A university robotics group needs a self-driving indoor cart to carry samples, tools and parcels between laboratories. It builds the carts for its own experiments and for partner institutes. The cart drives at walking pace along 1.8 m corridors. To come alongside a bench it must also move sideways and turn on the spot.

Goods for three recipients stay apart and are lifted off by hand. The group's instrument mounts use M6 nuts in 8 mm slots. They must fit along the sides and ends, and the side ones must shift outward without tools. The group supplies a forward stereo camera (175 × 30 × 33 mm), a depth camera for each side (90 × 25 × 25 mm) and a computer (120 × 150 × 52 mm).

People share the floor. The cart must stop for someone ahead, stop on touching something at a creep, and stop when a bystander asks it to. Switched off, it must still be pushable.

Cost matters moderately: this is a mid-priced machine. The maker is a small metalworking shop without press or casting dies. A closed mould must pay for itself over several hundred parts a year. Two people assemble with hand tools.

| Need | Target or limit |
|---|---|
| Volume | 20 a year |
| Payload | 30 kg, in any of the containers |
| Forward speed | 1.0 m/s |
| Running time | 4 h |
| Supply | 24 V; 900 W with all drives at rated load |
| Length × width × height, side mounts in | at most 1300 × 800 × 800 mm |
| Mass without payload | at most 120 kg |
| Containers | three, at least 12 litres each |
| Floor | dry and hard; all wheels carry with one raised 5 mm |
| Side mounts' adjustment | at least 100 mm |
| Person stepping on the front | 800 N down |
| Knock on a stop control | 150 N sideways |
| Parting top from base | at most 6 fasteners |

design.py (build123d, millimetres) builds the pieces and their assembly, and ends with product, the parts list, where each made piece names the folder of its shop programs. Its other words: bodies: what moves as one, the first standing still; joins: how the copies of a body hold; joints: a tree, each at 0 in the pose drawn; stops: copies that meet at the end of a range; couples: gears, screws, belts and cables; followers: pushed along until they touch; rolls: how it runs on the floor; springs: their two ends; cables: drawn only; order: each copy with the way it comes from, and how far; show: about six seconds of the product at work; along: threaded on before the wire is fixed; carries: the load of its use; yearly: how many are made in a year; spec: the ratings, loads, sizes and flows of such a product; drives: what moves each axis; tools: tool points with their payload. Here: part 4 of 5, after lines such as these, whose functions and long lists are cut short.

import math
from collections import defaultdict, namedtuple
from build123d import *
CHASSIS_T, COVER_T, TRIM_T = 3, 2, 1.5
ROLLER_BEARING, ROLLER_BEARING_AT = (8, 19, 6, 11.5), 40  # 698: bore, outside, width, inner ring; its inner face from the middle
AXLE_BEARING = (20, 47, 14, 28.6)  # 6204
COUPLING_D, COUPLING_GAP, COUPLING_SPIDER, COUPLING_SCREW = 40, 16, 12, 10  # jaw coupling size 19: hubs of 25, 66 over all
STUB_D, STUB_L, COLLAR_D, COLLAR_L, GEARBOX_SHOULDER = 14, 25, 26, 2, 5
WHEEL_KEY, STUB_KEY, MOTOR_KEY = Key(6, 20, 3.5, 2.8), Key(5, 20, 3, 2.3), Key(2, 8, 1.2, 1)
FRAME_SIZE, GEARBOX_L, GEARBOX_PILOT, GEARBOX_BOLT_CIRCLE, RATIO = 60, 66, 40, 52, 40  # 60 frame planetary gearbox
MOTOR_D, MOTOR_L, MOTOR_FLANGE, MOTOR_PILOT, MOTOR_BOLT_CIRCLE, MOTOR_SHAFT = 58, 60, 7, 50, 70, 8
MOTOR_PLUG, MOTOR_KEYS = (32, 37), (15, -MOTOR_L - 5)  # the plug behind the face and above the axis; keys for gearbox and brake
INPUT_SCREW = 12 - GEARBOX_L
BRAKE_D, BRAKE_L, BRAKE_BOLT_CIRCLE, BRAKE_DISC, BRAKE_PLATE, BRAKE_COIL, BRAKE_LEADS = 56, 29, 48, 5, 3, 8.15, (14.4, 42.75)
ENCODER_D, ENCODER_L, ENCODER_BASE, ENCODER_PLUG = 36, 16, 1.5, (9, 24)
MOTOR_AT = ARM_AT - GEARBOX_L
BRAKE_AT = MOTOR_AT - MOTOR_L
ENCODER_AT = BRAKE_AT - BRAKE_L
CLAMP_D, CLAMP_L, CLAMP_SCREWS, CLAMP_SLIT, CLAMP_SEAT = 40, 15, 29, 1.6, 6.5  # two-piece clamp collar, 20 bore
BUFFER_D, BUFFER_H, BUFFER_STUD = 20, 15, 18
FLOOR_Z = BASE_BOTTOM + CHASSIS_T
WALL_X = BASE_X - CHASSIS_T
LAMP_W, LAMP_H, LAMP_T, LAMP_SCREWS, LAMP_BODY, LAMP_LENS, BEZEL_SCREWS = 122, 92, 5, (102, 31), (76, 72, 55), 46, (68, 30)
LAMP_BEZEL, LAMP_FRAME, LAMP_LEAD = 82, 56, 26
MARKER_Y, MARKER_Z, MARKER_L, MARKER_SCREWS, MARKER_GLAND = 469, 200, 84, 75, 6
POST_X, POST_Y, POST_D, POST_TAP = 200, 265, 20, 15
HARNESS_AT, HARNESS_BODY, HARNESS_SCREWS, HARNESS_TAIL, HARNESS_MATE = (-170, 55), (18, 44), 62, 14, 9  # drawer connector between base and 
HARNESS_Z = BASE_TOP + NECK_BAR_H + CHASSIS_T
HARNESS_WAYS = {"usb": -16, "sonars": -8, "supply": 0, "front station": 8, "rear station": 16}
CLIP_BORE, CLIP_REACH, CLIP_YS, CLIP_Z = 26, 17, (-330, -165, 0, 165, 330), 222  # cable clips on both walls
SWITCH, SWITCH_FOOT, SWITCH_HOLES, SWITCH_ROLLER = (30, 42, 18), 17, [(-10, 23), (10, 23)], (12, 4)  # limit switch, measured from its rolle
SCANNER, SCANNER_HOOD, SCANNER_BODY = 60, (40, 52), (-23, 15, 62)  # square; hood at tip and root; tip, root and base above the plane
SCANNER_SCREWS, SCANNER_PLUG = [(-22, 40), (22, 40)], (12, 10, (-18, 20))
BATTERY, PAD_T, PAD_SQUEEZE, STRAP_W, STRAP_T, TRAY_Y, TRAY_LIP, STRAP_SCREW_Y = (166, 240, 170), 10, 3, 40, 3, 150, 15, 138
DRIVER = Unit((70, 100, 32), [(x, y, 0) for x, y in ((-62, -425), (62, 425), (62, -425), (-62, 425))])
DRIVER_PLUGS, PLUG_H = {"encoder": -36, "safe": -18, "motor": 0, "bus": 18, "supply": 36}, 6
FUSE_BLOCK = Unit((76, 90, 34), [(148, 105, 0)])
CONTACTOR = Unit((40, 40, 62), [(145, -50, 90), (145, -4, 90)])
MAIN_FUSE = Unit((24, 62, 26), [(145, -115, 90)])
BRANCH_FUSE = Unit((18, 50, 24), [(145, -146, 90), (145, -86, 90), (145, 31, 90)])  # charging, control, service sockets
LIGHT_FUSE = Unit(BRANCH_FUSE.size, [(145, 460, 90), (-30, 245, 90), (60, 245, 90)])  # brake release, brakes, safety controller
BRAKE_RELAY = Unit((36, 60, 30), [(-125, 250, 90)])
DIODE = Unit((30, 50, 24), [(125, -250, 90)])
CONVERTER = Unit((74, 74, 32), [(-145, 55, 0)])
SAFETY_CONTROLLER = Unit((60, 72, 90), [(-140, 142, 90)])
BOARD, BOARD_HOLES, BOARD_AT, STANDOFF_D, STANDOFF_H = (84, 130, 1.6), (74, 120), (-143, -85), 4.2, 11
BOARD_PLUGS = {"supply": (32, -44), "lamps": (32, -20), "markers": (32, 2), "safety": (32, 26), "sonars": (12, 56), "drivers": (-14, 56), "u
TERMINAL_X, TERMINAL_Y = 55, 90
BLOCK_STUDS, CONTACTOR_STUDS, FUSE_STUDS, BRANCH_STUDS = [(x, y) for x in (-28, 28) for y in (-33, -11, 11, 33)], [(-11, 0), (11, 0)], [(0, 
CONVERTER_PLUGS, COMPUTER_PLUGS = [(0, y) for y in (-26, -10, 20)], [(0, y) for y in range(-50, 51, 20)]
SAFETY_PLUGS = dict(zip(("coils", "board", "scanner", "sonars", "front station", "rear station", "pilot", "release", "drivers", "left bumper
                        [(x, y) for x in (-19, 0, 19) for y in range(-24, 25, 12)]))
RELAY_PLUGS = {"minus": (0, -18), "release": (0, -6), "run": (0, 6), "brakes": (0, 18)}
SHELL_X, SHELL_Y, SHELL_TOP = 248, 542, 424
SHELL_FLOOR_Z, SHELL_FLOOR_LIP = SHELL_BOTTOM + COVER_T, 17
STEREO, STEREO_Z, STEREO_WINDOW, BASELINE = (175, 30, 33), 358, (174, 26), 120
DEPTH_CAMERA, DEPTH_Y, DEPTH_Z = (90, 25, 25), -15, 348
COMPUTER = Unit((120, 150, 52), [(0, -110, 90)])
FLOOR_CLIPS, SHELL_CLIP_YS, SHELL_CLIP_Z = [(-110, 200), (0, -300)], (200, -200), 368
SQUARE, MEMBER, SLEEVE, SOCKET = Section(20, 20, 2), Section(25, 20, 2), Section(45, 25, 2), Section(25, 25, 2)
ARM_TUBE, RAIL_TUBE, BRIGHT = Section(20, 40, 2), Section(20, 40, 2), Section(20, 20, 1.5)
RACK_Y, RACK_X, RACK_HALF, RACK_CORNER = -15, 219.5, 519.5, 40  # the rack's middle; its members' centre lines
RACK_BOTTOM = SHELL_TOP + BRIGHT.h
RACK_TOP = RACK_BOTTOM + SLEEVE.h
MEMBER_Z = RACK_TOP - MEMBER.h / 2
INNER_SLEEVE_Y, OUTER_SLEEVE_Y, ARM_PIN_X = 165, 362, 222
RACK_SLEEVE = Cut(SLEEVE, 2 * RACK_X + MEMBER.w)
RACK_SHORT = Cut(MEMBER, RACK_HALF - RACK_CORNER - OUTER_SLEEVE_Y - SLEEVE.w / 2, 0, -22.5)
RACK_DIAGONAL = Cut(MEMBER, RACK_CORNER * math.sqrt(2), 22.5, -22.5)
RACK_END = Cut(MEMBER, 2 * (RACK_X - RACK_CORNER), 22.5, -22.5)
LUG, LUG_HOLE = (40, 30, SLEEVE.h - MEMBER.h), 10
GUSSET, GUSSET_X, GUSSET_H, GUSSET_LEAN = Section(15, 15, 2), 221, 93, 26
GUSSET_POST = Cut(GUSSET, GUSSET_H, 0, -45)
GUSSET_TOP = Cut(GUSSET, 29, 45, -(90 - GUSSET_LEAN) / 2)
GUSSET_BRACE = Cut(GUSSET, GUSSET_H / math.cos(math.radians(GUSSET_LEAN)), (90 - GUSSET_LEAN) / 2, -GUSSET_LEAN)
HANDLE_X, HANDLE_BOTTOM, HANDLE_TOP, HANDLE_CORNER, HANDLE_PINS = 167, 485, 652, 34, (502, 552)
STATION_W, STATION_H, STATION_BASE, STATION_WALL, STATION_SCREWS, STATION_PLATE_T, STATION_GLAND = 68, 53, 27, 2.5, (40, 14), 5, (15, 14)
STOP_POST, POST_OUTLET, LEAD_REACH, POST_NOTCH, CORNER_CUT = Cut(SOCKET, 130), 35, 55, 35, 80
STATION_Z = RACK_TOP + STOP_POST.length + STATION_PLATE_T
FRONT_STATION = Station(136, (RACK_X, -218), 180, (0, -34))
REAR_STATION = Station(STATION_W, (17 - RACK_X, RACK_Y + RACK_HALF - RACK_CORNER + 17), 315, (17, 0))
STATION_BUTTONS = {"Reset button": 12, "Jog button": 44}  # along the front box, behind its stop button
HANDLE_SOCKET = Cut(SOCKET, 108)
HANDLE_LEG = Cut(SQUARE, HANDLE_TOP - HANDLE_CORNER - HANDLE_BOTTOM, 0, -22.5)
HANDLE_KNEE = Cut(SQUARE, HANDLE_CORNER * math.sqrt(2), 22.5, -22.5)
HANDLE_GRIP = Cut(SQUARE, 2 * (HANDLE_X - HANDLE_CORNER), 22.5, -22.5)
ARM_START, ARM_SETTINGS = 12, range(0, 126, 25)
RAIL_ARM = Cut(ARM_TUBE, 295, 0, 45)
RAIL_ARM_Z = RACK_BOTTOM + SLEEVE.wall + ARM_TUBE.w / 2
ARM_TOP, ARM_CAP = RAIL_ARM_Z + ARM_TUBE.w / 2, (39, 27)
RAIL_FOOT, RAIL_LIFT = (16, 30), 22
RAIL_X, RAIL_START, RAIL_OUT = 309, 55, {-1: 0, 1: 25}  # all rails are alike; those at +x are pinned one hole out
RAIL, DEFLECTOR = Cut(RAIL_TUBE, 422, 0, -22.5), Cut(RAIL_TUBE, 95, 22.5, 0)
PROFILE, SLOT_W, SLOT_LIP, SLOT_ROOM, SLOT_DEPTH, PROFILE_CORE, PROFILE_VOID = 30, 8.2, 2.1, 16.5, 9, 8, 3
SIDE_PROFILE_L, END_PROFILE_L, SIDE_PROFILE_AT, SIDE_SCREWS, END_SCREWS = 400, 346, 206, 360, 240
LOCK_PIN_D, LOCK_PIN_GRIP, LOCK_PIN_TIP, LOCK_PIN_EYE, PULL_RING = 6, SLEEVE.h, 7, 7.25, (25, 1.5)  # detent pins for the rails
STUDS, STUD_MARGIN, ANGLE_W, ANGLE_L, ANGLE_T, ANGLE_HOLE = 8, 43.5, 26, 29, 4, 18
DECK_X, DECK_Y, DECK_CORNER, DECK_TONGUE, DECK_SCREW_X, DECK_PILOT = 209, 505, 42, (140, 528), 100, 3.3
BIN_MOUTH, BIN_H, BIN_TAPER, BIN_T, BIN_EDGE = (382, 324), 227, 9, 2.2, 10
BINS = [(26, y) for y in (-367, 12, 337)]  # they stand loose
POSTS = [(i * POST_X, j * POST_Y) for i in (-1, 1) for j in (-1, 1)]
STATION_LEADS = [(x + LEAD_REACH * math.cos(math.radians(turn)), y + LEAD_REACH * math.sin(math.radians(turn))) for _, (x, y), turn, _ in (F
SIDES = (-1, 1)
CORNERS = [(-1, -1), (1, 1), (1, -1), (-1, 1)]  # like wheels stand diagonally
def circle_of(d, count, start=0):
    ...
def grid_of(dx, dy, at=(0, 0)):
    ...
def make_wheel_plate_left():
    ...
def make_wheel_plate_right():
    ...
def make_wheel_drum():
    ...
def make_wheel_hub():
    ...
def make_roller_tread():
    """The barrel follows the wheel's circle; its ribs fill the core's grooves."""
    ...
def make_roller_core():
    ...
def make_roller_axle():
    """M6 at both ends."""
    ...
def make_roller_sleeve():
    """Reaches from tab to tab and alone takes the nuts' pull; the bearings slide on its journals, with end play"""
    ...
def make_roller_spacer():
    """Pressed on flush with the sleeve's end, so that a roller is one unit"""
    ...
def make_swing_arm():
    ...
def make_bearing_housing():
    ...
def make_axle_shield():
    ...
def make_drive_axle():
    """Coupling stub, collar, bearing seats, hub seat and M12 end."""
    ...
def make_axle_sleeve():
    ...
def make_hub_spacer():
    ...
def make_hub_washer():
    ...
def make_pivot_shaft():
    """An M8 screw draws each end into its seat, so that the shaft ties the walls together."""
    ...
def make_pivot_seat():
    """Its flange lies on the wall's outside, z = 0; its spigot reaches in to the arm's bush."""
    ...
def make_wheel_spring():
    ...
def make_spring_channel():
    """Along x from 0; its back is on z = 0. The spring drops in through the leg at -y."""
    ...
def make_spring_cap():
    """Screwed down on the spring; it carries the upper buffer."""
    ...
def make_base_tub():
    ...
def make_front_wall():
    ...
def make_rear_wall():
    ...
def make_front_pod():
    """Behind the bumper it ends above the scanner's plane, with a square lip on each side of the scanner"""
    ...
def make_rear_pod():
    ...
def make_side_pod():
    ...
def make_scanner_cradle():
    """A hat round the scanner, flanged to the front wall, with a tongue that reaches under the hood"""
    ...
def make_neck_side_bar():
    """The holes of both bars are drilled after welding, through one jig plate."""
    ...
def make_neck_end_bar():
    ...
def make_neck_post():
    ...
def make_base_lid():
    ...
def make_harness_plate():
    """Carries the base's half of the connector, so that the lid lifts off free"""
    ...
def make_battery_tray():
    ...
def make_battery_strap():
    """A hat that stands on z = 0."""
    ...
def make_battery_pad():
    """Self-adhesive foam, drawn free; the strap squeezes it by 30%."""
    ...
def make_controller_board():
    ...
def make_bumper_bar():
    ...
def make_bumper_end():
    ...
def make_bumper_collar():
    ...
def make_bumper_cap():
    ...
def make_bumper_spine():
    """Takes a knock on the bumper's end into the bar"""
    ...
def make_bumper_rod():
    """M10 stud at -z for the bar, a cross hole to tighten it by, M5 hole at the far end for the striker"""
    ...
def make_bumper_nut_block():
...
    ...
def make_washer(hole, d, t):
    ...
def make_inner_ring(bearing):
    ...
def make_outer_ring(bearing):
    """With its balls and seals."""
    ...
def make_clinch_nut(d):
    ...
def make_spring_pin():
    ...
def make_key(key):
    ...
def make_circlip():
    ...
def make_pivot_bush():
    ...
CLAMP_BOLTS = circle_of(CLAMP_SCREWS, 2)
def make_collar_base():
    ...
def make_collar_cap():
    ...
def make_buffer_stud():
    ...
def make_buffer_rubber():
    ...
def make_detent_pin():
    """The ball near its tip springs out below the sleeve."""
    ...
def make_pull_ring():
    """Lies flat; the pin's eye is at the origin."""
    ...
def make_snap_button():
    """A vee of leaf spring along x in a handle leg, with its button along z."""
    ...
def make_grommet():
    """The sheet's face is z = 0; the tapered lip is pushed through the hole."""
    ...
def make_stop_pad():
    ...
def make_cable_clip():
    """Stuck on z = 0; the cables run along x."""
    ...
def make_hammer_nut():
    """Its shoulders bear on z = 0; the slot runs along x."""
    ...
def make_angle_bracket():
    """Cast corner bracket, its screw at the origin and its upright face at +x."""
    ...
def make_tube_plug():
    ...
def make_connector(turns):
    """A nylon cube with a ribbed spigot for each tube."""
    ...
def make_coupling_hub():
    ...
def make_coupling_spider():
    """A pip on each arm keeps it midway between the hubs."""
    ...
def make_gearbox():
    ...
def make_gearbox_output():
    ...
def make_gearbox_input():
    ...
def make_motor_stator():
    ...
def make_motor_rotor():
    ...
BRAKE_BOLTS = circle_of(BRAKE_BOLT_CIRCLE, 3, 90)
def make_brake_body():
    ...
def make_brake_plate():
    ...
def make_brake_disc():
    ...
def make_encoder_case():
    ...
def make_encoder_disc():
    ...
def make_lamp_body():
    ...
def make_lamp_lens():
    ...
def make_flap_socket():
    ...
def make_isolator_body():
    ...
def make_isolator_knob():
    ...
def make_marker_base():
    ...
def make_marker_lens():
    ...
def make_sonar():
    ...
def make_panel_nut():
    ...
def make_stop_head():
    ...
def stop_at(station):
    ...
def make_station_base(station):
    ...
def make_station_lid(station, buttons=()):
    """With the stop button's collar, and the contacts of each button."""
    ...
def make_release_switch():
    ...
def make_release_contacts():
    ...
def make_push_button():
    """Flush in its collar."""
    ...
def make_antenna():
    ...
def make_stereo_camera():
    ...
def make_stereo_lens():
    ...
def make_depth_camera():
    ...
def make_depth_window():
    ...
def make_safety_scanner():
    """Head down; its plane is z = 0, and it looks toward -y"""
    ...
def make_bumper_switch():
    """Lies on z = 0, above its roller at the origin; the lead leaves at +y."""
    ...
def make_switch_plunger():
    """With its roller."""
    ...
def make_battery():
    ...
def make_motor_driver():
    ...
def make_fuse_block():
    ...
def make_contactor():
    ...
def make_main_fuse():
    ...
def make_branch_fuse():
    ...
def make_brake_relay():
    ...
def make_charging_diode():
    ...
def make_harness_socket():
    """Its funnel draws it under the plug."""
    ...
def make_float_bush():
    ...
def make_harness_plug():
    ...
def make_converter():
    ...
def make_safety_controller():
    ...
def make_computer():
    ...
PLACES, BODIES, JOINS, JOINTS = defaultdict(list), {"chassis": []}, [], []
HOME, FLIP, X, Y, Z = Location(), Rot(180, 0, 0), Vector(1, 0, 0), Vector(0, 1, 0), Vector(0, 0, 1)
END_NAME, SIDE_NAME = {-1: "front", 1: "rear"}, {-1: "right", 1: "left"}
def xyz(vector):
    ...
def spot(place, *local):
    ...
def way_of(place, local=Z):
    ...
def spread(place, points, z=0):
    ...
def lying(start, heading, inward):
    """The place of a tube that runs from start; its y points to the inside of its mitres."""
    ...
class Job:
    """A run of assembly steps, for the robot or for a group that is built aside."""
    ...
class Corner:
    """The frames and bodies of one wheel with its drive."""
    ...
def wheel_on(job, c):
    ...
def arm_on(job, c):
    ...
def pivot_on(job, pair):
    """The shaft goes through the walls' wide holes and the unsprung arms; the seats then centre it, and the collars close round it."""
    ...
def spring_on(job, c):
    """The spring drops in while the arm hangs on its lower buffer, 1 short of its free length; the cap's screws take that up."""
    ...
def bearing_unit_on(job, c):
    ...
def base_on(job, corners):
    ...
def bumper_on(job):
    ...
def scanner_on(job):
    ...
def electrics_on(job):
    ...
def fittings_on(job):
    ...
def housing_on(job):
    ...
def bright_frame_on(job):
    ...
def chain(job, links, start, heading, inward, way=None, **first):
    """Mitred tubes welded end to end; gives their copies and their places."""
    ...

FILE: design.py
def profile_on(job, piece, length, middle, inward, tube, pitch, sleeve, screw, turns):
    """A slot profile with its stops and studs, screwed on through the tube behind it."""
    place, lip = at(middle, Z, inward.cross(Z)), PROFILE / 2 - SLOT_LIP
    rail, along = Job(f"{piece.lower()} {len(PLACES[piece]) + 1}"), way_of(place, X)
    rail.fit(piece, place)
    studs = [((length - 2 * STUD_MARGIN) * (k / (STUDS - 1) - 0.5), 0) for k in range(STUDS)]
    back, fixings = place * at((0, 0, 0), Y, X), circle_of(pitch, 2)
    rail.fit_all("Hammer nut M6", spread(place, studs, lip) + spread(back, fixings, lip), along, length + PROFILE)
    brackets = [p * Rot(0, 0, turn) for p, turn in zip(spread(place, [studs[0], studs[-1]], PROFILE / 2), turns)]
    rail.fit_all("Angle bracket", brackets)
    rail.fit_all("Cap screw M6x10", [p * Pos(0, 0, ANGLE_T) for p in brackets])
    rail.fit_all("Hex screw M6x8", spread(place, studs[1:-1], PROFILE / 2))
    job.mount(rail, -inward)
    job.fit_all(sleeve, spread(back, fixings, PROFILE / 2 + tube.wall))
    job.fit_all("Washer M6", spread(back, fixings, PROFILE / 2 + tube.w), travel=5)
    job.fit_all(screw, spread(back, fixings, PROFILE / 2 + tube.w + 1.6), travel=40)


def side_rail_on(job, sx, sy, sleeves):
    rail, out = Job(f"{END_NAME[sy]} {SIDE_NAME[sx]} rail"), sx * X
    x, start, rows = sx * (RAIL_X + RAIL_OUT[sx]), ARM_START + RAIL_OUT[sx], [RACK_Y + sy * y for y in (INNER_SLEEVE_Y, OUTER_SLEEVE_Y)]
    tubes, places = chain(rail, [("Rail tube", RAIL), ("Rail deflector", DEFLECTOR)], (x, RACK_Y + sy * RAIL_START, ARM_TOP + RAIL_LIFT + RAIL_TUBE.h / 2), sy * Y, -out, Z)
    for y in rows:
        foot = rail.fit("Rail post", at((x, y, ARM_TOP), Y, Z), -Z, weld=tubes[0])
        arm = rail.fit("Rail arm", lying((sx * start, y, RAIL_ARM_Z), out, Z), -Z, weld=foot)
        rail.fit("Arm cap", at((sx * (start + RAIL_ARM.length), y, RAIL_ARM_Z), out - Z, Y), weld=arm)
    rail.fit("Tube plug", places[0] * at((0, 0, 0), -X, Z), press=tubes[0])
    rail.fit("Tube plug", places[1] * at((DEFLECTOR.length, 0, 0), X, Z), press=tubes[1])
    profile_on(rail, "Side profile", SIDE_PROFILE_L, spot(places[0], SIDE_PROFILE_AT, -(RAIL_TUBE.w + PROFILE) / 2, 0), -out,
               RAIL_TUBE, SIDE_SCREWS, "Short crush sleeve", "Cap screw M6x30", (0, 180)[::sx])
    job.mount(rail, out, RACK_X + 20)
    for y, sleeve in zip(rows, sleeves):
        head = at((sx * ARM_PIN_X, y, RACK_TOP), Z, -sx * Y)
        pin, _ = job.unit([("Detent pin", head), ("Pull ring", head * Pos(0, 0, LOCK_PIN_EYE))], [(LOCK_PIN_GRIP + LOCK_PIN_TIP + 5) * Z, 50 * out, 150 * Z])
        JOINS.append([pin, sleeve, "snap"])


def post_foot(station):
    """Its x points the way that the lead leaves."""
    return Pos(*station.post, RACK_TOP) * Rot(0, 0, station.turn)


def station_place(station):
    return Pos(Vector(*station.post, STATION_Z) - Vector(station.offset))


def stop_post_on(job, station, plate, member):
    post = job.fit("Stop post", post_foot(station) * at((0, 0, 0), X, Z), Z, weld=member)
    job.fit(plate, station_place(station) * Pos(0, 0, -STATION_PLATE_T), weld=post)


def station_on(job, station, box, buttons):
    place = station_place(station)
    top = place * Pos(0, 0, STATION_H)
    job.fit("Grommet", post_foot(station) * at((SOCKET.h / 2, 0, POST_OUTLET), X))
    job.fit(box, place)
    job.fit_all("Cap screw M4x8, nylon patch", spread(place, station_screws(station), STATION_WALL))  # liquid thread lock would crack the box
    job.unit([(box + " lid", place), (box + " head", top * Pos(*stop_at(station))), *[(button, top * Pos(0, y)) for button, y in buttons.items()]])


def rack_on(job):
    rack, sleeves, middles = Job("rack"), {}, {}
    for y in (-OUTER_SLEEVE_Y, -INNER_SLEEVE_Y, INNER_SLEEVE_Y, OUTER_SLEEVE_Y):
        sleeves[y] = rack.fit("Rack sleeve", Pos(-RACK_SLEEVE.length / 2, RACK_Y + y, RACK_TOP - SLEEVE.h / 2))
    beside = lambda sx, y, sy: Vector(sx * RACK_X, RACK_Y + y + sy * SLEEVE.w / 2, MEMBER_Z)
    for sx in SIDES:
        rack.fit("Rack centre member", at(beside(sx, -INNER_SLEEVE_Y, 1), Z, Y), weld=[sleeves[s * INNER_SLEEVE_Y] for s in SIDES])
    for sx, sy in CORNERS:
        middles[sx, sy] = rack.fit("Rack middle member", at(beside(sx, sy * INNER_SLEEVE_Y, sy), Z, sy * Y), weld=[sleeves[sy * y] for y in (INNER_SLEEVE_Y, OUTER_SLEEVE_Y)])
        rack.fit("Rack lug", at((sx * POST_X, sy * POST_Y, RACK_BOTTOM), Z, sx * X), -Z, weld=middles[sx, sy])
    for sy in SIDES:
        y, corners, sockets = RACK_Y + sy * RACK_HALF, [], []
        for sx in SIDES:
            links = [("Rack short member", RACK_SHORT), ("Rack corner member", RACK_DIAGONAL)]
            (short, corner), _ = chain(rack, links, beside(sx, sy * OUTER_SLEEVE_Y, sy), sy * Y, -sx * X, Z, weld=sleeves[sy * OUTER_SLEEVE_Y])
            corners.append(corner)
            for away, member in ((sy, short), (-sy, middles[sx, sy])):
                foot = (sx * GUSSET_X, RACK_Y + sy * OUTER_SLEEVE_Y + away * (SLEEVE.w + GUSSET.w) / 2, RACK_TOP)
                gusset, _ = chain(rack, [("Gusset post", GUSSET_POST), ("Gusset top", GUSSET_TOP), ("Gusset brace", GUSSET_BRACE)], foot, Z, away * Y, sx * X, weld=member)
                JOINS.append([gusset[-1], member, "weld"])
        end = rack.fit("Rack end member", lying((sy * RACK_END.length / 2, y, MEMBER_Z), -sy * X, -sy * Y), weld=corners)
        stop_post_on(rack, *((FRONT_STATION, "Control plate", middles[1, sy]) if sy < 0 else (REAR_STATION, "Station plate", corners[0])))
        rack.fit_all("Handle socket", [lying((sx * HANDLE_X, y, RACK_TOP), Z, X) for sx in SIDES], Z, weld=end)
    for sy in SIDES:
        y = RACK_Y + sy * RACK_HALF
        profile_on(rack, "End profile", END_PROFILE_L, (0, y + sy * (MEMBER.w + PROFILE) / 2, MEMBER_Z), -sy * Y, MEMBER, END_SCREWS, "Long crush sleeve", "Cap screw M6x35", (0, 180))
    for sx, sy in CORNERS:
        side_rail_on(rack, sx, sy, [sleeves[sy * y] for y in (INNER_SLEEVE_Y, OUTER_SLEEVE_Y)])
    job.mount(rack, Z)
    job.fit_all("Cap screw M6x40", spread(HOME, POSTS, RACK_BOTTOM + LUG[2]), travel=65)
    top = Pos(0, RACK_Y, RACK_TOP)
    deck = job.fit("Deck", top, [(HANDLE_SOCKET.length + 7) * Z, -35 * X - 48 * Y, 40 * Z])
    job.fit_all("Tapping screw 4.2x13", spread(top, grid_of(2 * DECK_SCREW_X, 2 * RACK_HALF), COVER_T))
    job.fit_all("Grommet", spread(HOME, STATION_LEADS, RACK_TOP + COVER_T))
    station_on(job, FRONT_STATION, "Control station", STATION_BUTTONS)
    station_on(job, REAR_STATION, "Stop station", {})
    for sy in SIDES:
        y = RACK_Y + sy * RACK_HALF
        handle = Job(END_NAME[sy] + " handle")
        links = [("Handle leg", HANDLE_LEG), ("Handle knee", HANDLE_KNEE), ("Handle grip", HANDLE_GRIP), ("Handle knee", HANDLE_KNEE)]
        tubes, _ = chain(handle, links, (-HANDLE_X, y, HANDLE_BOTTOM), Z, X)
        legs = [tubes[0], handle.fit("Handle leg", lying((HANDLE_X, y, HANDLE_BOTTOM), Z, -X), weld=tubes[-1])]
        for sx, leg in zip(SIDES, legs):
            handle.fit("Snap button", at((sx * HANDLE_X, y, HANDLE_PINS[0]), sy * Y, -Z), -Z, 60, snap=leg)
        job.mount(handle, Z, HANDLE_SOCKET.length)
    job.fit_all("Bin", spread(HOME, BINS, RACK_TOP + COVER_T), travel=BIN_H, rests=deck)


ROBOT, WHEELS = Job("robot"), [Corner(sx, sy) for sx, sy in CORNERS]
base_on(ROBOT, WHEELS)
bumper_on(ROBOT)
scanner_on(ROBOT)
for corner in WHEELS:
    arm_on(ROBOT, corner)
for end in SIDES:
    pivot_on(ROBOT, [corner for corner in WHEELS if corner.sy == end])
for corner in WHEELS:
    spring_on(ROBOT, corner)
    bearing_unit_on(ROBOT, corner)
electrics_on(ROBOT)
fittings_on(ROBOT)
for corner in WHEELS:
    wheel_on(ROBOT, corner)
housing_on(ROBOT)
bright_frame_on(ROBOT)
rack_on(ROBOT)


# ---------------------------------------------------------------- cables
Port = namedtuple("Port", "point way body", defaults=(Z, "chassis"))  # where a cable ends, and the way it leaves
CABLES = []
RED, BLACK_CORE, POWER, SIGNAL = "red rubber", "black rubber", "orange rubber", "grey rubber"
SLOTS = [(0, 0), *circle_of(16, 6, 30)]  # seven ways through a clip


def cable(d, finish, first, last, *via):
    """Through points, or through ports that give the way too."""
    stations = [first, *(v if isinstance(v, Port) else Port(v, None) for v in via), Port(last.point, -last.way, last.body)]
    points = [Vector(station.point) for station in stations]
    ways = [(points[k + 1] - points[k - 1]).normalized() if station.way is None else station.way for k, station in enumerate(stations)]
    CABLES.append({"d": d, "finish": finish, "through": [[station.body, xyz(point), xyz(way)] for station, point, way in zip(stations, points, ways)]})


def top_of(piece, unit, points, copy=0):
    return [Port(p.position) for p in spread(PLACES[piece][copy], points, unit.size[2] + PLUG_H)]


def back_of(piece, depth, y=0):
    return [Port(spot(place, 0, y, -depth), -way_of(place)) for place in PLACES[piece]]


def clipped(x, z, slot, ys, heading):
    return [Port((x + SLOTS[slot][0], y, z + SLOTS[slot][1]), heading * Y) for y in ys]


def wall_run(side, slot, start, end):
    """Along a side wall, through the clips from one y to another."""
    ys = sorted((y for y in CLIP_YS if min(start, end) <= y <= max(start, end)), reverse=end < start)
    return clipped(side * (WALL_X - CLIP_REACH), CLIP_Z, slot, ys, 1 if end > start else -1)


def floor_run(clip, slot):
    x, y = FLOOR_CLIPS[clip]
    return clipped(x, SHELL_FLOOR_Z + CLIP_REACH, slot, [y], 1 if y > 0 else -1)


def wire_base():
    plus, minus = (Port((TERMINAL_X + 8, s * TERMINAL_Y, FLOOR_Z + COVER_T + BATTERY[2] + 4.5), X) for s in SIDES)
    fuse_in, fuse_out = top_of("Main fuse", MAIN_FUSE, FUSE_STUDS)
    (charge_out, charge_in), (control_out, control_in), (service_out, service_in) = (top_of("Branch fuse", BRANCH_FUSE, BRANCH_STUDS, k) for k in range(3))
    (release_out, release_in), (brake_out, brake_in), (logic_out, logic_in) = (top_of("Light fuse", LIGHT_FUSE, BRANCH_STUDS, k) for k in range(3))
    relay = dict(zip(RELAY_PLUGS, top_of("Brake relay", BRAKE_RELAY, RELAY_PLUGS.values())))
    cathode, anode = top_of("Charging diode", DIODE, BRANCH_STUDS)
    first, second = (top_of("Contactor", CONTACTOR, CONTACTOR_STUDS, k) for k in (0, 1))
    block_minus, *ways = top_of("Fuse block", FUSE_BLOCK, BLOCK_STUDS)
    block_plus = ways.pop(3)
    loop_out, loop_in, low_volts = top_of("Converter", CONVERTER, CONVERTER_PLUGS)
    safety = dict(zip(SAFETY_PLUGS, top_of("Safety controller", SAFETY_CONTROLLER, SAFETY_PLUGS.values())))
    board = {name: Port(spot(PLACES["Controller board"][0], x, y, BOARD[2])) for name, (x, y) in BOARD_PLUGS.items()}
    isolator = [Port(spot(PLACES["Isolator"][0], x, 0, -45), -Y) for x in (-10, 10)]
    key_feed, key_out, key_signal = (Port(spot(PLACES["Release switch contacts"][0], x, y, -45), -Y) for x, y in ((-10, -15), (-10, 15), (10, 15)))
    scanner = Port(spot(PLACES["Safety scanner"][0], *SCANNER_PLUG[2], SCANNER_BODY[2] + SCANNER_PLUG[1]))
    (charge,), (right_socket, left_socket) = back_of("Charging inlet", 36), back_of("Flap socket", 36)
    up = {name: Port((HARNESS_AT[0], HARNESS_AT[1] + y, HARNESS_Z - HARNESS_TAIL), -Z) for name, y in HARNESS_WAYS.items()}

    cable(8, RED, plus, fuse_in, (102, -94, 240), (123, -110, 180))
    cable(8, RED, fuse_out, isolator[0], (174, -100, 185), *wall_run(1, 2, 0, 330), (150, 405, 226), (40, 425, 190))
    cable(8, RED, isolator[1], first[0], (30, 405, 200), (150, 395, 240), *wall_run(1, 3, 330, 165), (165, 0, 215))
    cable(8, RED, first[1], second[1], (141, -16, 178))
    cable(8, RED, second[0], block_plus, Port((160, 28, 185), Vector(0.3, 0.95, 0).normalized()))
    cable(8, BLACK_CORE, minus, block_minus, (102, 87, 240), (120, 74, 180))
    cable(4, RED, fuse_out, charge_in, (162.5, -130.5, 115))
    cable(4, RED, charge, anode, (40, -445, 195), (140, -385, 215), (142, -275, 185))
    cable(4, RED, cathode, charge_out, (115, -228, 160), (126, -170, 160))
    cable(4, BLACK_CORE, charge, minus, (40, -450, 205), (150, -412, 242), *wall_run(1, 2, -330, -165), (180, -40, 243), (130, 75, 245))
    cable(4, RED, first[0], service_in, (172, -40, 160), (174, 15, 150))
    cable(4, RED, service_out, right_socket, (102, 80, 170), (70, 148, 205), (-60, 148, 215), (-110, 112, 205), (-175, 106, 165))
    cable(4, BLACK_CORE, block_minus, right_socket, (120, 100, 185), (85, 160, 205), (-60, 135, 195), (-110, 110, 195), (-160, 90, 160))
    cable(4, RED, service_out, left_socket, (112, 15, 170), (116, -60, 190), (165, -102, 150))
    cable(4, BLACK_CORE, block_minus, left_socket, (122, 45, 175), (124, -55, 200), (175, -100, 160))
    cable(4, RED, first[0], control_in, Port((152.5, -73.5, 153), Vector(0.5, -0.9, 0).normalized()), Port((160, -86, 136), -Z))
    cable(4, RED, control_out, loop_in, (108, -125, 200), (60, -148, 222), (-60, -148, 222), (-112, -90, 215), (-140, 20, 175))
    cable(4, BLACK_CORE, block_minus, loop_in, (105, 120, 195), (60, 140, 226), (-60, 140, 226), (-125, 85, 195))
    cable(4, RED, isolator[0], release_in, (50, 478, 172), (135, 465, 140))
    cable(3, RED, release_out, key_feed, (112, 470, 120), (40, 488, 98))
    cable(3, RED, key_out, up["rear station"], (8, 455, 140), (-20, 400, 215), (-100, 190, 238), (-155, 90, 232))
    cable(3, RED, up["rear station"], up["front station"], Port((-166, 81, 243), (X + Y - Z).normalized()), Port((-150, 67, 228), -Y), Port((-166, 53, 243), (Y + Z - X).normalized()))
    cable(3, RED, up["front station"], relay["release"], (-150, 80, 222), (-118, 190, 205))
    cable(4, BLACK_CORE, block_minus, relay["minus"], (105, 130, 185), (60, 178, 175), (-80, 235, 160))
    cable(4, RED, loop_out, brake_in, (-112, 50, 160), (-92, 135, 180), (-30, 222, 160))
    cable(4, RED, brake_in, logic_in, (30, 245, 135))
    cable(3, RED, brake_out, safety["brake feed"], (-62, 225, 160), (-125, 180, 190))
    cable(3, RED, safety["brakes"], relay["run"], (-150, 190, 185))
    cable(3, RED, logic_out, safety["supply"], (20, 222, 160), (-100, 180, 200))
    cable(4, BLACK_CORE, block_minus, safety["supply"], (105, 125, 190), (60, 148, 215), (-95, 158, 215))
    cable(5, POWER, loop_out, board["supply"], (-135, -20, 150), (-115, -100, 150))
    cable(5, POWER, low_volts, up["supply"])
    cable(4, SIGNAL, board["usb"], up["usb"], (-168, -45, 170))
    cable(4, SIGNAL, board["sonars"], up["sonars"], (-150, 5, 175))
    for name in ("sonars", "front station", "rear station"):
        cable(5, SIGNAL, safety[name], up[name])
    cable(5, SIGNAL, board["safety"], safety["board"], (-112, -20, 170), (-108, 85, 215))
    cable(6, SIGNAL, safety["scanner"], scanner, (-125, 80, 225), (-110, -150, 228), (-50, -400, 222), (-24, -470, 205))
    cable(3, SIGNAL, safety["pilot"], charge, (-108, 120, 235), (-100, -150, 235), (-30, -400, 215))
    cable(5, SIGNAL, safety["release"], key_signal, (-110, 190, 215), (-30, 400, 200), (-12, 455, 135))

    coils = [Port(spot(place, 0, CONTACTOR.size[1] / 2, 35), -X) for place in PLACES["Contactor"]]  # each has cores of its own, for coil and mirror contact
    for k, coil in enumerate(coils):
        cable(4, SIGNAL, safety["coils"], coil, (-70, 156 + 6 * k, 195), (60, 156 + 6 * k, 195), (97, 90, 150 - 8 * k), (99, coil.point[1] + 28, 116))
    right, left = (Port(spot(place, 0, SWITCH_FOOT + SWITCH[1], SWITCH[2] / 2)) for place in PLACES["Bumper switch"])
    cable(5, SIGNAL, safety["right bumper"], right, (-178, 110, 228), *wall_run(-1, 2, 0, -330), (-165, -420, 222))
    cable(5, SIGNAL, safety["left bumper"], left, (-170, 115, 236), *wall_run(-1, 1, 0, -330), (-120, -440, 242), (100, -450, 236))

    bus, safe, brakes, supply = {}, {}, {}, dict(zip(CORNERS, (ways[1], ways[5], ways[4], ways[2])))
    for c, (x, y, _) in zip(WHEELS, DRIVER.places):
        plug = {name: Port((x, y + c.sy * dy, FLOOR_Z + DRIVER.size[2] + PLUG_H)) for name, dy in DRIVER_PLUGS.items()}
        ends = {"motor": (6.5, POWER, MOTOR_AT - MOTOR_PLUG[0], MOTOR_PLUG[1]), "encoder": (4, SIGNAL, ENCODER_AT - ENCODER_PLUG[0], ENCODER_PLUG[1])}
        for name, (d, finish, u, height) in ends.items():  # each hangs in an arch, with slack for the arm's swing
            end = Port(c.on_arm(u).position + Z * height, Z, c.arm)
            cable(d, finish, plug[name], end, (*tuple((end.point + plug[name].point) / 2)[:2], end.point.Z + 25 + 4 * d))
        start = supply[c.sx, c.sy].point
        way = [(start.X + 12, start.Y + c.sy * 25, 185), *wall_run(1, 5 if c.sx > 0 else 4, 330 if c.sy > 0 else 0, c.sy * 331), (x / 2 + 110, c.sy * 410, 220)]
        cable(7, POWER, supply[c.sx, c.sy], plug["supply"], *way, (x + 15, c.sy * 455, 175))
        bus[c.sx, c.sy], safe[c.sx, c.sy] = plug["bus"], plug["safe"]
        brakes[c.sx, c.sy] = Port(c.on_arm(BRAKE_AT - BRAKE_LEADS[0]).position + Z * BRAKE_D / 2, Z, c.arm)

    lamps, markers = back_of("Work lamp", LAMP_BODY[2], LAMP_LEAD), dict(zip(CORNERS, back_of("Marker lamp", MARKER_GLAND)))
    for sy, (right, left) in zip(SIDES, (lamps[:2], lamps[3:1:-1])):
        run, onward = lambda slot: wall_run(-1, slot, sy * 165, sy * 330), lambda slot: wall_run(-1, slot, 330 if sy > 0 else 0, sy * 331)
        cable(4, SIGNAL, board["drivers"], bus[-1, sy], (-175, sy * 45 - 29, 195), *run(6), (-130, sy * 410, 212), (-75, sy * 440, 170))
        cable(4, SIGNAL, bus[-1, sy], bus[1, sy], (0, sy * 443, 150))
        cable(5, SIGNAL, safety["drivers"], safe[-1, sy], (-165, 150 + sy * 45, 212), *onward(3), (-125, sy * 395, 205), (-75, sy * 405, 160))
        cable(5, SIGNAL, safe[-1, sy], safe[1, sy], (0, sy * 407, 148))
        cable(4, SIGNAL, relay["brakes"], brakes[-1, sy], *([(-175, 235, 190), *wall_run(-1, 4, 165, -165)] if sy < 0 else []), (-150 if sy < 0 else -125, sy * 270, 222 if sy < 0 else 190), (-65, sy * 310, 215))
        cable(4, SIGNAL, brakes[-1, sy], brakes[1, sy], (0, sy * 300, 205))
        cable(5, BLACK_CORE, board["lamps"], right, (-135, sy * 25 - 100, 175), *run(5), (-160, sy * 415, 215))
        cable(5, BLACK_CORE, right, left, *[(s * 100, sy * 476, 205) for s in SIDES])
        cable(3, BLACK_CORE, board["markers"], markers[-1, sy], (-140, sy * 30 - 83, 190), *run(0), (-200, sy * 430, 220))
        cable(3, BLACK_CORE, markers[-1, sy], markers[1, sy], *[(s * 150, sy * 480, 222) for s in SIDES])
    cable(5, BLACK_CORE, board["lamps"], lamps[4], (-125, -70, 150), (-170, -12, 172))
    cable(5, BLACK_CORE, lamps[1], lamps[5], (165, -430, 212), *wall_run(1, 0, -330, -165), (180, -60, 225), (170, -15, 200))


def wire_housing():
    computer = top_of("Computer", COMPUTER, COMPUTER_PLUGS)
    down = {name: Port((HARNESS_AT[0], HARNESS_AT[1] + y, SHELL_FLOOR_Z + HARNESS_TAIL)) for name, y in HARNESS_WAYS.items()}
    cable(5, POWER, down["supply"], computer[5], (-140, 15, 385), (-70, -80, 402))
    cable(4, SIGNAL, down["usb"], computer[4], (-140, 0, 375), (-55, -85, 395))
    runs = {"front station": [(-120, 50, 365), (90, 20, 345), (150, -150, 335)], "rear station": [(-150, 100, 360), *floor_run(0, 0), (-140, 420, 335)]}
    for (name, run), station, lead in zip(runs.items(), (FRONT_STATION, REAR_STATION), STATION_LEADS):
        foot, gland = post_foot(station), Port((*station.post, STATION_Z - STATION_GLAND[1]), -Z)
        riser = [Port((*lead, z)) for z in (SHELL_TOP - 30, RACK_TOP + 14)]
        cable(6, SIGNAL, down[name], gland, *run, *riser, Port(spot(foot, SOCKET.h / 2, 0, POST_OUTLET), -way_of(foot, X)), Port(spot(foot, -7, 0, POST_OUTLET + 20)))
    sonars = sorted(back_of("Sonar", 28), key=lambda port: math.atan2(port.point[0], -port.point[1]))  # round the housing from the rear right
    cable(4, SIGNAL, down["sonars"], sonars[1], (-155, 95, 372), *floor_run(0, 3), (-160, 400, 350))
    along_shell = clipped(SHELL_X - COVER_T - CLIP_REACH, SHELL_CLIP_Z, 0, SHELL_CLIP_YS, -1)
    for a, b, via in ((1, 0, []), (0, 7, [(s * 110, 455, 392) for s in SIDES]), (7, 6, []), (6, 5, [(185, 400, 372), (226, 300, 368), *along_shell, (226, -300, 378), (185, -400, 382)]),
                      (5, 4, []), (4, 3, [(-s * 110, -455, 392) for s in SIDES]), (3, 2, [])):
        cable(4, SIGNAL, sonars[a], sonars[b], *via)
    hole = (STEREO_Z - DEPTH_Z) / 2
    cable(4, BLACK_CORE, computer[2], back_of("Stereo camera", 0, -hole)[0], (8, -160, 395), *floor_run(1, 0))
    for s, port, camera in zip(SIDES, (computer[3], computer[0]), back_of("Depth camera", 0, hole)):
        cable(4, BLACK_CORE, port, camera, (s * 30 + port.point.X, -85, 400), (s * 160, -25, 365))
    cable(3, BLACK_CORE, computer[1], back_of("Antenna", 14)[0], (15, -60, 398), *floor_run(0, 2), (-78, 420, 358))


wire_base()
wire_housing()


def copies(piece, shape):
    return [place * shape for place in PLACES[piece]]


if __name__ == "__main__":
    assembly = Compound(children=[
        *copies("Base tub", make_base_tub()),  # Base tub
        *copies("Spring channel", make_spring_channel()),  # Spring channel
        *copies("Front wall", make_front_wall()),  # Front wall
        *copies("Rear wall", make_rear_wall()),  # Rear wall
        *copies("Front pod", make_front_pod()),  # Front pod
        *copies("Rear pod", make_rear_pod()),  # Rear pod
        *copies("Side pod", make_side_pod()),  # Side pod
        *copies("Neck side bar", make_neck_side_bar()),  # Neck side bar
        *copies("Neck end bar", make_neck_end_bar()),  # Neck end bar
        *copies("Bumper bar", make_bumper_bar()),  # Bumper bar
        *copies("Bumper collar", make_bumper_collar()),  # Bumper collar
        *copies("Bumper spine", make_bumper_spine()),  # Bumper spine
        *copies("Bumper end", make_bumper_end()),  # Bumper end
        *copies("Bumper cap", make_bumper_cap()),  # Bumper cap
        *copies("Bumper rod", make_bumper_rod()),  # Bumper rod
        *copies("Bumper nut block", make_bumper_nut_block()),  # Bumper nut block
        *copies("Bumper spring", make_bumper_spring()),  # Bumper spring
        *copies("Bumper guide", make_bumper_guide()),  # Bumper guide
        *copies("Bumper stop pad", make_stop_pad()),  # Bumper stop pad
        *copies("Bumper switch", make_bumper_switch()),  # Bumper switch
        *copies("Switch plunger", make_switch_plunger()),  # Switch plunger
        *copies("Bumper striker", make_bumper_striker()),  # Bumper striker
        *copies("Scanner cradle", make_scanner_cradle()),  # Scanner cradle
        *copies("Safety scanner", make_safety_scanner()),  # Safety scanner
        *copies("Buffer stud", make_buffer_stud()),  # Buffer stud
        *copies("Buffer rubber", make_buffer_rubber()),  # Buffer rubber
        *copies("Swing arm", make_swing_arm()),  # Swing arm
        *copies("Pivot bush", make_pivot_bush()),  # Pivot bush
        *copies("Gearbox", make_gearbox()),  # Gearbox
        *copies("Gearbox output", make_gearbox_output()),  # Gearbox output
        *copies("Gearbox input", make_gearbox_input()),  # Gearbox input
        *copies("Coupling hub", make_coupling_hub()),  # Coupling hub
        *copies("Motor stator", make_motor_stator()),  # Motor stator
        *copies("Motor rotor", make_motor_rotor()),  # Motor rotor
        *copies("Brake", make_brake_body()),  # Brake
        *copies("Brake plate", make_brake_plate()),  # Brake plate

        *copies("Brake disc", make_brake_disc()),  # Brake disc
        *copies("Encoder", make_encoder_case()),  # Encoder
        *copies("Encoder disc", make_encoder_disc()),  # Encoder disc
        *copies("Wheel spring", make_wheel_spring()),  # Wheel spring
        *copies("Spring cap", make_spring_cap()),  # Spring cap
        *copies("Pivot seat", make_pivot_seat()),  # Pivot seat
        *copies("Clamp collar base", make_collar_base()),  # Clamp collar base
        *copies("Clamp collar cap", make_collar_cap()),  # Clamp collar cap
        *copies("Pivot shaft", make_pivot_shaft()),  # Pivot shaft
        *copies("Drive axle", make_drive_axle()),  # Drive axle
        *copies("Axle bearing outer", make_outer_ring(AXLE_BEARING)),  # Axle bearing outer
        *copies("Axle bearing inner", make_inner_ring(AXLE_BEARING)),  # Axle bearing inner
        *copies("Axle sleeve", make_axle_sleeve()),  # Axle sleeve
        *copies("Bearing housing", make_bearing_housing()),  # Bearing housing
        *copies("Axle shield", make_axle_shield()),  # Axle shield
        *copies("Circlip", make_circlip()),  # Circlip
        *copies("Hub spacer", make_hub_spacer()),  # Hub spacer
        *copies("Coupling spider", make_coupling_spider()),  # Coupling spider
        *copies("Motor driver", make_motor_driver()),  # Motor driver
        *copies("Fuse block", make_fuse_block()),  # Fuse block
        *copies("Contactor", make_contactor()),  # Contactor
        *copies("Main fuse", make_main_fuse()),  # Main fuse
        *copies("Branch fuse", make_branch_fuse()),  # Branch fuse
        *copies("Light fuse", make_branch_fuse()),  # Light fuse
        *copies("Brake relay", make_brake_relay()),  # Brake relay
        *copies("Charging diode", make_charging_diode()),  # Charging diode
        *copies("Converter", make_converter()),  # Converter
        *copies("Safety controller", make_safety_controller()),  # Safety controller
        *copies("Controller board", make_controller_board()),  # Controller board
        *copies("Battery tray", make_battery_tray()),  # Battery tray
        *copies("Battery", make_battery()),  # Battery
        *copies("Battery strap", make_battery_strap()),  # Battery strap
        *copies("Battery pad", make_battery_pad()),  # Battery pad
        *copies("Cable clip", make_cable_clip()),  # Cable clip
        *copies("Harness plate", make_harness_plate()),  # Harness plate
        *copies("Harness socket", make_harness_socket()),  # Harness socket
        *copies("Float bush", make_float_bush()),  # Float bush
        *copies("Work lamp", make_lamp_body()),  # Work lamp
        *copies("Work lamp lens", make_lamp_lens()),  # Work lamp lens
        *copies("Flap socket", make_flap_socket()),  # Flap socket
        *copies("Charging inlet", make_flap_socket()),  # Charging inlet
        *copies("Isolator", make_isolator_body()),  # Isolator
        *copies("Isolator knob", make_isolator_knob()),  # Isolator knob
        *copies("Release switch", make_release_switch()),  # Release switch
        *copies("Release switch contacts", make_release_contacts()),  # Release switch contacts
        *copies("Marker lamp", make_marker_base()),  # Marker lamp
        *copies("Marker lens", make_marker_lens()),  # Marker lens
        *copies("Wheel drum", make_wheel_drum()),  # Wheel drum
        *copies("Wheel hub", make_wheel_hub()),  # Wheel hub
        *copies("Wheel plate left", make_wheel_plate_left()),  # Wheel plate left
        *copies("Roller core", make_roller_core()),  # Roller core
        *copies("Roller tread", make_roller_tread()),  # Roller tread
        *copies("Roller bearing outer", make_outer_ring(ROLLER_BEARING)),  # Roller bearing outer
        *copies("Roller bearing inner", make_inner_ring(ROLLER_BEARING)),  # Roller bearing inner
        *copies("Roller sleeve", make_roller_sleeve()),  # Roller sleeve
        *copies("Roller spacer", make_roller_spacer()),  # Roller spacer
        *copies("Roller axle", make_roller_axle()),  # Roller axle
        *copies("Hub washer", make_hub_washer()),  # Hub washer
        *copies("Wheel plate right", make_wheel_plate_right()),  # Wheel plate right
        *copies("Base lid", make_base_lid()),  # Base lid
        *copies("Neck post", make_neck_post()),  # Neck post
        *copies("Housing floor", make_housing_floor()),  # Housing floor
        *copies("Harness plug", make_harness_plug()),  # Harness plug
        *copies("Housing post", make_housing_post()),  # Housing post
        *copies("Housing dowel", make_housing_dowel()),  # Housing dowel
        *copies("Key guide", make_key_guide()),  # Key guide
        *copies("Camera bracket", make_camera_bracket()),  # Camera bracket
        *copies("Stereo camera", make_stereo_camera()),  # Stereo camera
        *copies("Stereo lens", make_stereo_lens()),  # Stereo lens
        *copies("Depth camera", make_depth_camera()),  # Depth camera
        *copies("Depth camera window", make_depth_window()),  # Depth camera window
        *copies("Computer", make_computer()),  # Computer
        *copies("Housing shell", make_housing_shell()),  # Housing shell
        *copies("Trim strip", make_trim_strip()),  # Trim strip
        *copies("Sonar", make_sonar()),  # Sonar
        *copies("Panel nut", make_panel_nut()),  # Panel nut
        *copies("Antenna", make_antenna()),  # Antenna
        *copies("Grommet", make_grommet()),  # Grommet
        *copies("Frame long tube", make_frame_long_tube()),  # Frame long tube
        *copies("Frame tee", make_connector((0, 90, 180))),  # Frame tee
        *copies("Frame short tube", make_frame_short_tube()),  # Frame short tube
        *copies("Frame elbow", make_connector((0, 90))),  # Frame elbow
        *copies("Frame cross tube", make_frame_cross_tube()),  # Frame cross tube
        *copies("Frame crush sleeve", make_frame_crush_sleeve()),  # Frame crush sleeve
        *copies("Rack sleeve", make_rack_sleeve()),  # Rack sleeve
        *copies("Rack centre member", make_rack_centre_member()),  # Rack centre member
        *copies("Rack middle member", make_rack_middle_member()),  # Rack middle member
        *copies("Rack lug", make_rack_lug()),  # Rack lug
        *copies("Rack short member", make_rack_short_member()),  # Rack short member
        *copies("Rack corner member", make_rack_corner_member()),  # Rack corner member
        *copies("Gusset post", make_gusset_post()),  # Gusset post
        *copies("Gusset top", make_gusset_top()),  # Gusset top
        *copies("Gusset brace", make_gusset_brace()),  # Gusset brace
        *copies("Rack end member", make_rack_end_member()),  # Rack end member
        *copies("Handle socket", make_handle_socket()),  # Handle socket
        *copies("End profile", make_end_profile()),  # End profile
        *copies("Angle bracket", make_angle_bracket()),  # Angle bracket
        *copies("Long crush sleeve", make_long_crush_sleeve()),  # Long crush sleeve
        *copies("Rail tube", make_rail_tube()),  # Rail tube
        *copies("Rail deflector", make_rail_deflector()),  # Rail deflector
        *copies("Rail arm", make_rail_arm()),  # Rail arm
        *copies("Arm cap", make_arm_cap()),  # Arm cap
        *copies("Tube plug", make_tube_plug()),  # Tube plug
        *copies("Side profile", make_side_profile()),  # Side profile
        *copies("Short crush sleeve", make_short_crush_sleeve()),  # Short crush sleeve
        *copies("Detent pin", make_detent_pin()),  # Detent pin
        *copies("Pull ring", make_pull_ring()),  # Pull ring
        *copies("Rail post", make_rail_post()),  # Rail post
        *copies("Deck", make_deck()),  # Deck
        *copies("Handle leg", make_handle_leg()),  # Handle leg
        *copies("Handle knee", make_handle_knee()),  # Handle knee
        *copies("Handle grip", make_handle_grip()),  # Handle grip
        *copies("Snap button", make_snap_button()),  # Snap button
        *copies("Stop post", make_stop_post()),  # Stop post
        *copies("Station plate", make_station_plate()),  # Station plate
        *copies("Stop station", make_station_base(REAR_STATION)),  # Stop station
        *copies("Stop station lid", make_station_lid(REAR_STATION)),  # Stop station lid
        *copies("Stop station head", make_stop_head()),  # Stop station head
        *copies("Control plate", make_control_plate()),  # Control plate
        *copies("Control station", make_station_base(FRONT_STATION)),  # Control station
        *copies("Control station lid", make_station_lid(FRONT_STATION, STATION_BUTTONS.values())),  # Control station lid
        *copies("Control station head", make_stop_head()),  # Control station head
        *copies("Reset button", make_push_button()),  # Reset button
        *copies("Jog button", make_push_button()),  # Jog button
        *copies("Bin", make_bin()),  # Bin
        *copies("Button screw M4x8", make_button_screw(4, 8)),  # Button screw M4x8
        *copies("Button screw M5x10", make_button_screw(5, 10)),  # Button screw M5x10
        *copies("Button screw M8x16", make_button_screw(8, 16)),  # Button screw M8x16
        *copies("Cap screw M3x35, thread lock", make_cap_screw(3, 35)),  # Cap screw M3x35, thread lock
        *copies("Cap screw M3x6", make_cap_screw(3, 6)),  # Cap screw M3x6
        *copies("Cap screw M4x10", make_cap_screw(4, 10)),  # Cap screw M4x10
        *copies("Cap screw M4x10, thread lock", make_cap_screw(4, 10)),  # Cap screw M4x10, thread lock
        *copies("Cap screw M4x16, thread lock", make_cap_screw(4, 16)),  # Cap screw M4x16, thread lock
        *copies("Cap screw M4x35", make_cap_screw(4, 35)),  # Cap screw M4x35
        *copies("Cap screw M4x8, nylon patch", make_cap_screw(4, 8)),  # Cap screw M4x8, nylon patch
        *copies("Cap screw M4x8, thread lock", make_cap_screw(4, 8)),  # Cap screw M4x8, thread lock
        *copies("Cap screw M5x12, thread lock", make_cap_screw(5, 12)),  # Cap screw M5x12, thread lock
        *copies("Cap screw M5x16, thread lock", make_cap_screw(5, 16)),  # Cap screw M5x16, thread lock
        *copies("Cap screw M5x20, thread lock", make_cap_screw(5, 20)),  # Cap screw M5x20, thread lock
        *copies("Cap screw M6x10", make_cap_screw(6, 10)),  # Cap screw M6x10
        *copies("Cap screw M6x12, thread lock", make_cap_screw(6, 12)),  # Cap screw M6x12, thread lock
        *copies("Cap screw M6x16, thread lock", make_cap_screw(6, 16)),  # Cap screw M6x16, thread lock
        *copies("Cap screw M6x20, thread lock", make_cap_screw(6, 20)),  # Cap screw M6x20, thread lock
        *copies("Cap screw M6x30", make_cap_screw(6, 30)),  # Cap screw M6x30
        *copies("Cap screw M6x35", make_cap_screw(6, 35)),  # Cap screw M6x35
        *copies("Cap screw M6x40", make_cap_screw(6, 40)),  # Cap screw M6x40
        *copies("Cap screw M8x20, thread lock", make_cap_screw(8, 20)),  # Cap screw M8x20, thread lock
        *copies("Cap screw M8x50", make_cap_screw(8, 50)),  # Cap screw M8x50
        *copies("Clinch nut M4", make_clinch_nut(4)),  # Clinch nut M4
        *copies("Clinch nut M5", make_clinch_nut(5)),  # Clinch nut M5
        *copies("Clinch nut M6", make_clinch_nut(6)),  # Clinch nut M6
        *copies("Clinch standoff M3x14", make_washer(3, STANDOFF_D, CHASSIS_T + STANDOFF_H)),  # Clinch standoff M3x14
        *copies("Dome nut M6, thread lock", make_dome_nut()),  # Dome nut M6, thread lock
        *copies("Hammer nut M6", make_hammer_nut()),  # Hammer nut M6
        *copies("Hex screw M6x8", make_hex_screw(6, 8)),  # Hex screw M6x8
        *copies("Key 2x2x8", make_key(MOTOR_KEY)),  # Key 2x2x8
        *copies("Key 5x5x20", make_key(STUB_KEY)),  # Key 5x5x20
        *copies("Key 6x6x20", make_key(WHEEL_KEY)),  # Key 6x6x20
        *copies("Lock nut M12", make_lock_nut(12)),  # Lock nut M12
        *copies("Lock nut M4", make_lock_nut(4)),  # Lock nut M4
        *copies("Set screw M4x8, thread lock", make_set_screw(4, 8)),  # Set screw M4x8, thread lock
        *copies("Set screw M5x10, thread lock", make_set_screw(5, 10)),  # Set screw M5x10, thread lock
        *copies("Spring pin 4x12", make_spring_pin()),  # Spring pin 4x12
        *copies("Tapping screw 4.2x13", make_tapping_screw(4.2, 13)),  # Tapping screw 4.2x13
        *copies("Washer M6", make_washer(6.4, 12, 1.6)),  # Washer M6
        *copies("Washer M8", make_washer(8.4, 16, 1.6)),  # Washer M8
    ])

# ---------------------------------------------------------------- the product
GREY, BLACK, BRIGHT_METAL = "#3f4750 paint", "black paint", "aluminium"


def made(material, finish, *names):
    return {name: {"folder": name.lower().replace(" ", "_"), "material": material, "finish": finish} for name in names}


def bought(name, material, finish, grams, *threads, **more):
    return {"bought": name, "material": material, "finish": finish, "grams": grams, **({"threads": [t for row in threads for t in row]} if threads else {}), **more}


def thread(male, d, start, end, pitch=None):
    return [{"male": male, "d": d, "pitch": pitch or {3: 0.5, 4: 0.7, 5: 0.8, 6: 1}[d], "from": list(start), "to": list(end)}]


def tapped(d, points, z0, z1):
    return [t for point in points for t in thread(False, d, (*point, z0), (*point, z1))]


def barrel(length):
    """The M22 barrel of a panel part."""
    return thread(True, 22, (0, 0, -length), (0, 0, -0.5), 1.5)


STANDARDS = {"Cap screw": "ISO4762", "Button screw": "ISO7380", "Hex screw": "ISO4017", "Set screw": "ISO4026", "Tapping screw": "TAPPING",
             "Lock nut": "ISO10511", "Dome nut": "DIN1587", "Clinch nut": "CLINCH", "Clinch standoff": "STANDOFF", "Washer": "ISO7089"}
GEARBOX, MOTOR = "planetary gearbox 60 frame, 40:1, 40 N m", "brushless motor 24 V 150 W, 3000 rpm, 0.48 N m, Hall sensors"
BRAKE, ENCODER = "spring-applied brake 1 N m, 24 V, bore 8, 56 x 29", "incremental kit encoder, 1024 lines, 5 V, push-on hub, bore 8"
BUFFER = "rubber foot with stud 20 x 15, M6 x 18, 17 kg"
LAMP, MARKER = "flush LED work lamp 10-30 V 12 W", "LED side marker lamp 24 V 0.5 W"
ISOLATOR = "battery isolator switch 48 V 100 A"
CONTROL_STATION = "control station with cable gland: emergency stop button, 40 mm head, twist release, 3 NC; reset and jog buttons, 1 NO each; 24 V 3 A"
LIMIT_SWITCH = "safety limit switch, roller plunger, 2 NC with positive opening, 24 V 2 A"
STOP_STATION, RELEASE = "boxed emergency stop button with cable gland, 40 mm head, twist release, 3 NC, 24 V 3 A", "panel key switch 22 mm, 2 positions, maintained, 1 NO + 1 NC, 24 V 10 A"
CLAMP_COLLAR, DETENT_PIN = "two-piece clamp collar 20 x 40 x 15, aluminium", "detent pin 6 x 25 with ring, stainless"
RECEPTACLE = "drawer connector, receptacle with float bushes, 32 ways, 5 A"
STEREO_CAMERA, DEPTH_SENSOR = "stereo camera with IMU, 120 mm baseline, USB 5 V 2 W", "depth camera 90 mm, USB 5 V 2 W"

PIECES = {
    **made("mild steel S235", BLACK, "Wheel plate left", "Wheel plate right"),
    **made("mild steel S235", "zinc steel", "Battery strap", "Bumper nut block"),
    **made("steel C45", "blackened steel", "Wheel hub", "Pivot shaft"),
    **made("steel C45", "zinc steel", "Hub washer"),
    **made("alloy steel 42CrMo4", "blackened steel", "Drive axle"),
    **made("free-cutting steel 11SMnPb30", "blackened steel", "Axle sleeve", "Hub spacer"),
    **made("stainless steel 303", "stainless steel", "Roller axle", "Bumper rod", "Bumper striker", "Housing dowel"),
    **made("spring steel", "zinc steel", "Wheel spring", "Bumper spring"),
    **made("aluminium 6061-T6", "black anodised", "Wheel drum", "Bearing housing", "Pivot seat", "Neck post"),
    **made("aluminium 6061-T6", BRIGHT_METAL, "Roller core", "Roller sleeve", "Swing arm", "Bumper spine", "Housing post", "Short crush sleeve", "Long crush sleeve", "Frame crush sleeve"),
    **made("aluminium 6061-T6", GREY, "Spring channel"),
    **made("aluminium 5052-H32", GREY, "Base tub", "Front wall", "Rear wall", "Front pod", "Rear pod", "Side pod", "Base lid", "Housing shell", "Housing floor", "Rack lug", "Arm cap", "Station plate",
           "Control plate", "Scanner cradle"),
    **made("aluminium 5052-H32", BRIGHT_METAL, "Battery tray", "Camera bracket", "Trim strip", "Harness plate", "Spring cap"),
    **made("aluminium 5052-H32", "white paint", "Deck"),
    **made("aluminium 6063-T6", GREY, "Neck side bar", "Neck end bar", "Rack sleeve", "Rack centre member", "Rack middle member", "Rack short member",
           "Rack corner member", "Rack end member", "Gusset post", "Gusset top", "Gusset brace", "Handle socket", "Handle leg", "Handle knee", "Handle grip", "Rail arm", "Rail tube",
           "Rail deflector", "Rail post", "Stop post"),
    **made("aluminium 6063-T6", BRIGHT_METAL, "Bumper bar", "Frame short tube", "Frame long tube", "Frame cross tube", "Side profile", "End profile"),
    **made("TPU", "#a8c818 rubber", "Roller tread"),
    **made("acetal (POM)", "black plastic", "Roller spacer"),
    **made("PVC", "black plastic", "Bumper end"),
    **made("PETG", "#f0c410 plastic", "Bumper collar", "Bumper cap"),
    **made("PA12", "black plastic", "Bumper guide", "Key guide"),
    **made("HIPS", "white plastic", "Bin"),
    **made("foam", "black rubber", "Battery pad"),
    **made("rubber EPDM", "black rubber", "Axle shield"),
    **made("FR4", "green", "Controller board"),
    **{name: {"bought": f"{standard} {name.split(',')[0].split()[-1]}", "finish": "zinc steel"} for name in PLACES for kind, standard in STANDARDS.items() if name.startswith(kind + " ")},
    **{f"{use} bearing {ring}": {"bought": "BEARING " + size} for use, size in (("Roller", "698"), ("Axle", "6204")) for ring in ("inner", "outer")},
    "Spring pin 4x12": bought("slotted spring pin ISO 8752 4 x 12", "spring steel", "blackened steel", 0.7),
    "Hammer nut M6": bought("hammer nut for profile 30, slot 8, M6, steel", "steel", "zinc steel", 3.2, tapped(6, [(0, 0)], 1.6, -4.2)),
    "Key 2x2x8": bought("parallel key DIN6885 A 2 x 2 x 8, steel C45", "steel C45", "steel", 0.24),
    "Key 5x5x20": bought("parallel key DIN6885 A 5 x 5 x 20, steel C45", "steel C45", "steel", 3.7),
    "Key 6x6x20": bought("parallel key DIN6885 A 6 x 6 x 20, steel C45", "steel C45", "steel", 5.3),
    "Circlip": bought("bore circlip DIN 472 47 x 1.75, groove 49.5 x 1.85", "spring steel", "blackened steel", 6.5, flexible=True),
    "Pivot bush": bought("flanged sintered bush 20 x 26 x 15, flange 32 x 3", "sintered bronze", "bronze", 27),
    "Clamp collar base": bought(CLAMP_COLLAR, "aluminium", BRIGHT_METAL, 17, tapped(5, CLAMP_BOLTS, CLAMP_SLIT / 2, 12)),
    "Clamp collar cap": bought(CLAMP_COLLAR, "aluminium", BRIGHT_METAL, 14),
    "Buffer stud": bought(BUFFER, "steel", "zinc steel", 6.4, thread(True, 6, (0, 0, 0), (0, 0, BUFFER_STUD))),
    "Buffer rubber": bought(BUFFER, "rubber", "black rubber", 4.3),
    "Bumper stop pad": bought("self-adhesive rubber foot 12.7 x 3.5", "rubber", "black rubber", 0.5),
    "Grommet": bought("push-in rubber grommet for a 12 mm hole, 12 x 8, 2 mm panel", "rubber", "black rubber", 0.7),
    "Detent pin": bought(DETENT_PIN, "stainless steel", "stainless steel", 9.5),
    "Pull ring": bought(DETENT_PIN, "stainless steel", "stainless steel", 1),
    "Snap button": bought("tube snap button 6 mm, single, for 20 mm tube", "spring steel", "zinc steel", 3.5, flexible=True),
    "Cable clip": bought("self-adhesive cable clip that opens, for a 26 mm bundle", "PA6", "black plastic", 3.5),
    "Harness socket": bought(RECEPTACLE, "PBT", "black plastic", 30),
    "Float bush": bought(RECEPTACLE, "steel", "zinc steel", 1.5),
    "Harness plug": bought("drawer connector, plug, 32 ways, 5 A", "PBT", "black plastic", 26),
    "Angle bracket": bought("cast corner bracket for 30 mm slot profile", "aluminium", BRIGHT_METAL, 20),
    "Tube plug": bought("tube end plug or cap, plug for tube 40 x 20 x 1-2", "LDPE", "black plastic", 5.2),
    "Frame tee": bought("push-in tee connector for 20 x 20 x 1.5 tube", "PA6", "black plastic", 28),
    "Frame elbow": bought("push-in elbow connector for 20 x 20 x 1.5 tube", "PA6", "black plastic", 21),
    "Coupling hub": bought("keyed hub, bore 14, for jaw coupling size 19", "steel", "blackened steel", 235,
                           thread(False, 5, (-COUPLING_D / 2, 0, COUPLING_SCREW - STUB_L), (-STUB_D / 2, 0, COUPLING_SCREW - STUB_L))),
    "Coupling spider": bought("spider, 64 Shore D, for jaw coupling size 19", "TPU", "green plastic", 9),
    "Gearbox": bought(GEARBOX, "steel", "blackened steel", 800, tapped(5, circle_of(GEARBOX_BOLT_CIRCLE, 4, 45), 0, -11),
                      tapped(4, circle_of(MOTOR_BOLT_CIRCLE, 4, 45), -GEARBOX_L, 11 - GEARBOX_L)),
    "Gearbox output": bought(GEARBOX, "steel", "steel", 190),
    "Gearbox input": bought(GEARBOX, "steel", "steel", 105, thread(False, 4, (-14, 0, INPUT_SCREW), (-MOTOR_SHAFT / 2, 0, INPUT_SCREW))),
    "Motor stator": bought(MOTOR, "steel", BLACK, 640, tapped(3, BRAKE_BOLTS, -MOTOR_L, 8 - MOTOR_L)),
    "Motor rotor": bought(MOTOR, "steel", "steel", 290),
    "Brake": bought(BRAKE, "steel", "zinc steel", 254),
    "Brake plate": bought(BRAKE, "steel", "steel", 51),
